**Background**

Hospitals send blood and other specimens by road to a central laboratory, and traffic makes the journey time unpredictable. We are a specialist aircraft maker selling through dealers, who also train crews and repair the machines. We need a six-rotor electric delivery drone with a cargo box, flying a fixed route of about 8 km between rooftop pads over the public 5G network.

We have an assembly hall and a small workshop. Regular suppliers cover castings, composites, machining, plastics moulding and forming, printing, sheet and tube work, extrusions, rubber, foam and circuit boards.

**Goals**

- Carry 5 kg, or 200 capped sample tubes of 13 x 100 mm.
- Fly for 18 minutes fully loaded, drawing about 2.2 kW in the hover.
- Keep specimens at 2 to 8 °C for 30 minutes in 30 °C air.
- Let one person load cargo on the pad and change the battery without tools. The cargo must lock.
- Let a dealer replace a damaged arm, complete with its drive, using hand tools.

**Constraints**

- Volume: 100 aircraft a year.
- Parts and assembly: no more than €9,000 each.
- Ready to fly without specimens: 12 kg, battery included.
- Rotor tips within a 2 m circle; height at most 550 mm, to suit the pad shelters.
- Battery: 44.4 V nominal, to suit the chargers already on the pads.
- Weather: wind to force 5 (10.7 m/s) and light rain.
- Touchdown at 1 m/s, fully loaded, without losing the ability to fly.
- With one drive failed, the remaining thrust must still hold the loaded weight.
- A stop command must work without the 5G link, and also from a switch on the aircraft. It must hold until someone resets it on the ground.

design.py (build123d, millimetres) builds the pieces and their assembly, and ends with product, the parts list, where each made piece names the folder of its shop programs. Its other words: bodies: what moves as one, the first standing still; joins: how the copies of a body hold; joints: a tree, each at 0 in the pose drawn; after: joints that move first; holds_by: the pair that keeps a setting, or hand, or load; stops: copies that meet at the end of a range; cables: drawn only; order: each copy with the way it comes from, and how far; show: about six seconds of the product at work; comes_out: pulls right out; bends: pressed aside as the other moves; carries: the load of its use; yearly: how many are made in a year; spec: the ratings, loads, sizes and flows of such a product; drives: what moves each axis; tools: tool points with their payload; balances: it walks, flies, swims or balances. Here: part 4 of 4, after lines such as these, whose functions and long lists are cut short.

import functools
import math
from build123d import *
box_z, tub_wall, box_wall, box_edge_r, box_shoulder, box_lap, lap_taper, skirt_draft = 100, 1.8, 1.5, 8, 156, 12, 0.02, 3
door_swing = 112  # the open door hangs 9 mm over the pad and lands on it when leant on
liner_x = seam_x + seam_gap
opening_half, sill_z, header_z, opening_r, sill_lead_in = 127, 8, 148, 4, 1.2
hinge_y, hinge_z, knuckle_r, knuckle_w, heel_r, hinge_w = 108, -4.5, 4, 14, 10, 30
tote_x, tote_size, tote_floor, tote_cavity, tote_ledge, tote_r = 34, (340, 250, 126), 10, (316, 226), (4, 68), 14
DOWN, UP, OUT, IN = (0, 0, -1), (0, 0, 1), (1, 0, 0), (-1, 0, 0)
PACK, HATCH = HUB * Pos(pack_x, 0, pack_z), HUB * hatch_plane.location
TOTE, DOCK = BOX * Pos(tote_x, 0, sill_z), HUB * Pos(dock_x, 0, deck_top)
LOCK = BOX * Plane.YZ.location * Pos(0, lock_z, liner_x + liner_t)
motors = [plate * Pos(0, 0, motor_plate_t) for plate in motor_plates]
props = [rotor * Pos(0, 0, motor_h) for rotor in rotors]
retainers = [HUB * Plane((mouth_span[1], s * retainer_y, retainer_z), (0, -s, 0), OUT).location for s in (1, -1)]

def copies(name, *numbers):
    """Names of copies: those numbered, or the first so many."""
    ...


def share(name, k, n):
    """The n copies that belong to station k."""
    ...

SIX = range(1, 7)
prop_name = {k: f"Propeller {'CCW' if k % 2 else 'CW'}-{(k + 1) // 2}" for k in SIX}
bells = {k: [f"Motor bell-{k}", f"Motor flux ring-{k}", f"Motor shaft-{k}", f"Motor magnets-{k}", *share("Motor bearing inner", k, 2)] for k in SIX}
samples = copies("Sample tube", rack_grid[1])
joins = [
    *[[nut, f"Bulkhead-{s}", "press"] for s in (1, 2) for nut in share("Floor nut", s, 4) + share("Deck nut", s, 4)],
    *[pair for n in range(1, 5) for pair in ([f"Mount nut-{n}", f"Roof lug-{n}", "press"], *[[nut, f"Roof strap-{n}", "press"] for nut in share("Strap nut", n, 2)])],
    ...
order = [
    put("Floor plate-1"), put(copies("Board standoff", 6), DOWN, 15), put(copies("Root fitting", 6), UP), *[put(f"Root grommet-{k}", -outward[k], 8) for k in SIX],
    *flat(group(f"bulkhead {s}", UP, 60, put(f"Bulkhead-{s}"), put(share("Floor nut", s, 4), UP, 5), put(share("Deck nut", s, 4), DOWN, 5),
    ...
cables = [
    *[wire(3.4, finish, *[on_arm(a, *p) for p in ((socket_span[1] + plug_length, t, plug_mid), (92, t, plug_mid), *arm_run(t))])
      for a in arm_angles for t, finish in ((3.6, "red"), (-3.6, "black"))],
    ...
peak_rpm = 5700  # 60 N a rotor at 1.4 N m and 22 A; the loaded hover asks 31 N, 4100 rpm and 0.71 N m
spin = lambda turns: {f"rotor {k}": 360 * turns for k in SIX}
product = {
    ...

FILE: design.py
    "bodies": {
        "frame": ["Floor plate-1"],
        **{f"rotor {k}": [*bells[k], prop_name[k], f"Hub plate-{k}", *share("Propeller screw", k, 4)] for k in SIX},
        "door": ["Door liner-1", "Door pan-1", "Lock rib-1", *copies("Door leaf", 2), *copies("Leaf screw", 4), *copies("Buffer", 2, 3), "Lock body-1", "Panel nut-3"],
        "lock": ["Lock plug-1", "Lock cam-1", "Cam washer-1", "Cam screw-1"],
        "carrier": ["Specimen carrier-1", "Carrier lid-1", "Tube rack-1", *copies("Carrier handle", 2), *copies("Coolant pack", 2), *samples],
        "battery": [*copies("Case half", 2), *copies("Cell liner", 2), "Front cap-1", "Rear cap-1", "Pack monitor-1", *copies("Monitor screw", 4), *copies("Cell", 12),
                    *copies("Cell cheek", 3), *copies("Top pad", 2), *copies("Tab pad", 2), *copies("Retainer pad", 2), "Buffer-4"],
        "right retainer": ["Retainer lever-1"], "left retainer": ["Retainer lever-2"],
    },
    "joins": joins,

    "joints": [
        *[{"name": f"rotor {k}", "type": "hinge", "on": "frame", "moves": f"rotor {k}", "at": list(props[k - 1].position), "axis": list(UP if k % 2 else DOWN)} for k in SIX],
        {"name": "door", "type": "hinge", "on": "frame", "moves": "door", "at": [liner_x, 0, box_z + hinge_z], "axis": [0, 1, 0], "range": [0, door_swing], "after": {"lock": 90}, "holds_by": "hand"},
        {"name": "lock", "type": "hinge", "on": "door", "moves": "lock", "at": list(LOCK.position), "axis": list(OUT), "range": [0, 90], "holds_by": ["Lock body-1", "Lock plug-1"]},
        {"name": "carrier", "type": "slide", "on": "frame", "moves": "carrier", "at": list(TOTE.position), "axis": list(OUT), "range": [0, 400], "comes_out": True, "after": {"lock": 90, "door": door_swing}},
        *[{"name": name, "type": "hinge", "on": "frame", "moves": name, "at": list(place.position), "axis": [-s, 0, 0], "range": [0, 90], "holds_by": [f"Retainer base-{n}", f"Retainer lever-{n}"]}
          for n, s, name, place in zip((1, 2), (1, -1), ("right retainer", "left retainer"), retainers)],
        {"name": "battery", "type": "slide", "on": "frame", "moves": "battery", "at": list(PACK.position), "axis": list(OUT), "range": [0, 295], "comes_out": True, "after": {"right retainer": 90, "left retainer": 90}},
    ],
    "stops": [{"joint": "door", "at": door_swing, "between": ["Door leaf-1", "Fixed leaf-1"]},
              {"joint": "carrier", "at": 0, "between": ["Specimen carrier-1", "Buffer-1"]}, {"joint": "battery", "at": 0, "between": ["Front cap-1", "Dock cone-1"]}],
    "bends": [["Pack wiper-1", name] for name in copies("Case half", 2)],
    "drives": [{"joint": f"rotor {k}", "by": [f"Motor stator-{k}", f"Motor magnets-{k}"], "rated": 0.9, "peak": 1.4, "speed": 6 * peak_rpm, "brake": False} for k in SIX],
    "tools": [{"on": "Specimen carrier-1", "at": [tote_x, 0, box_z + sill_z + tote_size[2] / 2], "payload_kg": 5}],
    "carries": [{"on": ["Specimen carrier-1"], "newtons": 50}],
    "balances": True,
    "cables": cables,
    "order": order,
    "show": [
        {"light": True, "seconds": 0.3},
        {"move": spin(5), "seconds": 2, "steady": True},
        {"move": {"lock": 90}, "seconds": 0.3}, {"move": {"door": door_swing}, "seconds": 0.6}, {"move": {"carrier": 220}, "seconds": 0.7},
        {"move": {"carrier": 0}, "seconds": 0.5}, {"move": {"door": 0}, "seconds": 0.5}, {"move": {"lock": 0}, "seconds": 0.3},
        {"move": spin(9), "seconds": 1.5, "steady": True},
    ],
    "spec": {"grams": 12000, "volts": 44.4, "watts": 2200, "run_hours": 0.3,
             "loads": [{"on": f"Motor plate-{k}", "newtons": 60, "way": list(UP), "at": list(motors[k - 1].position)} for k in (1, 2)]},
}
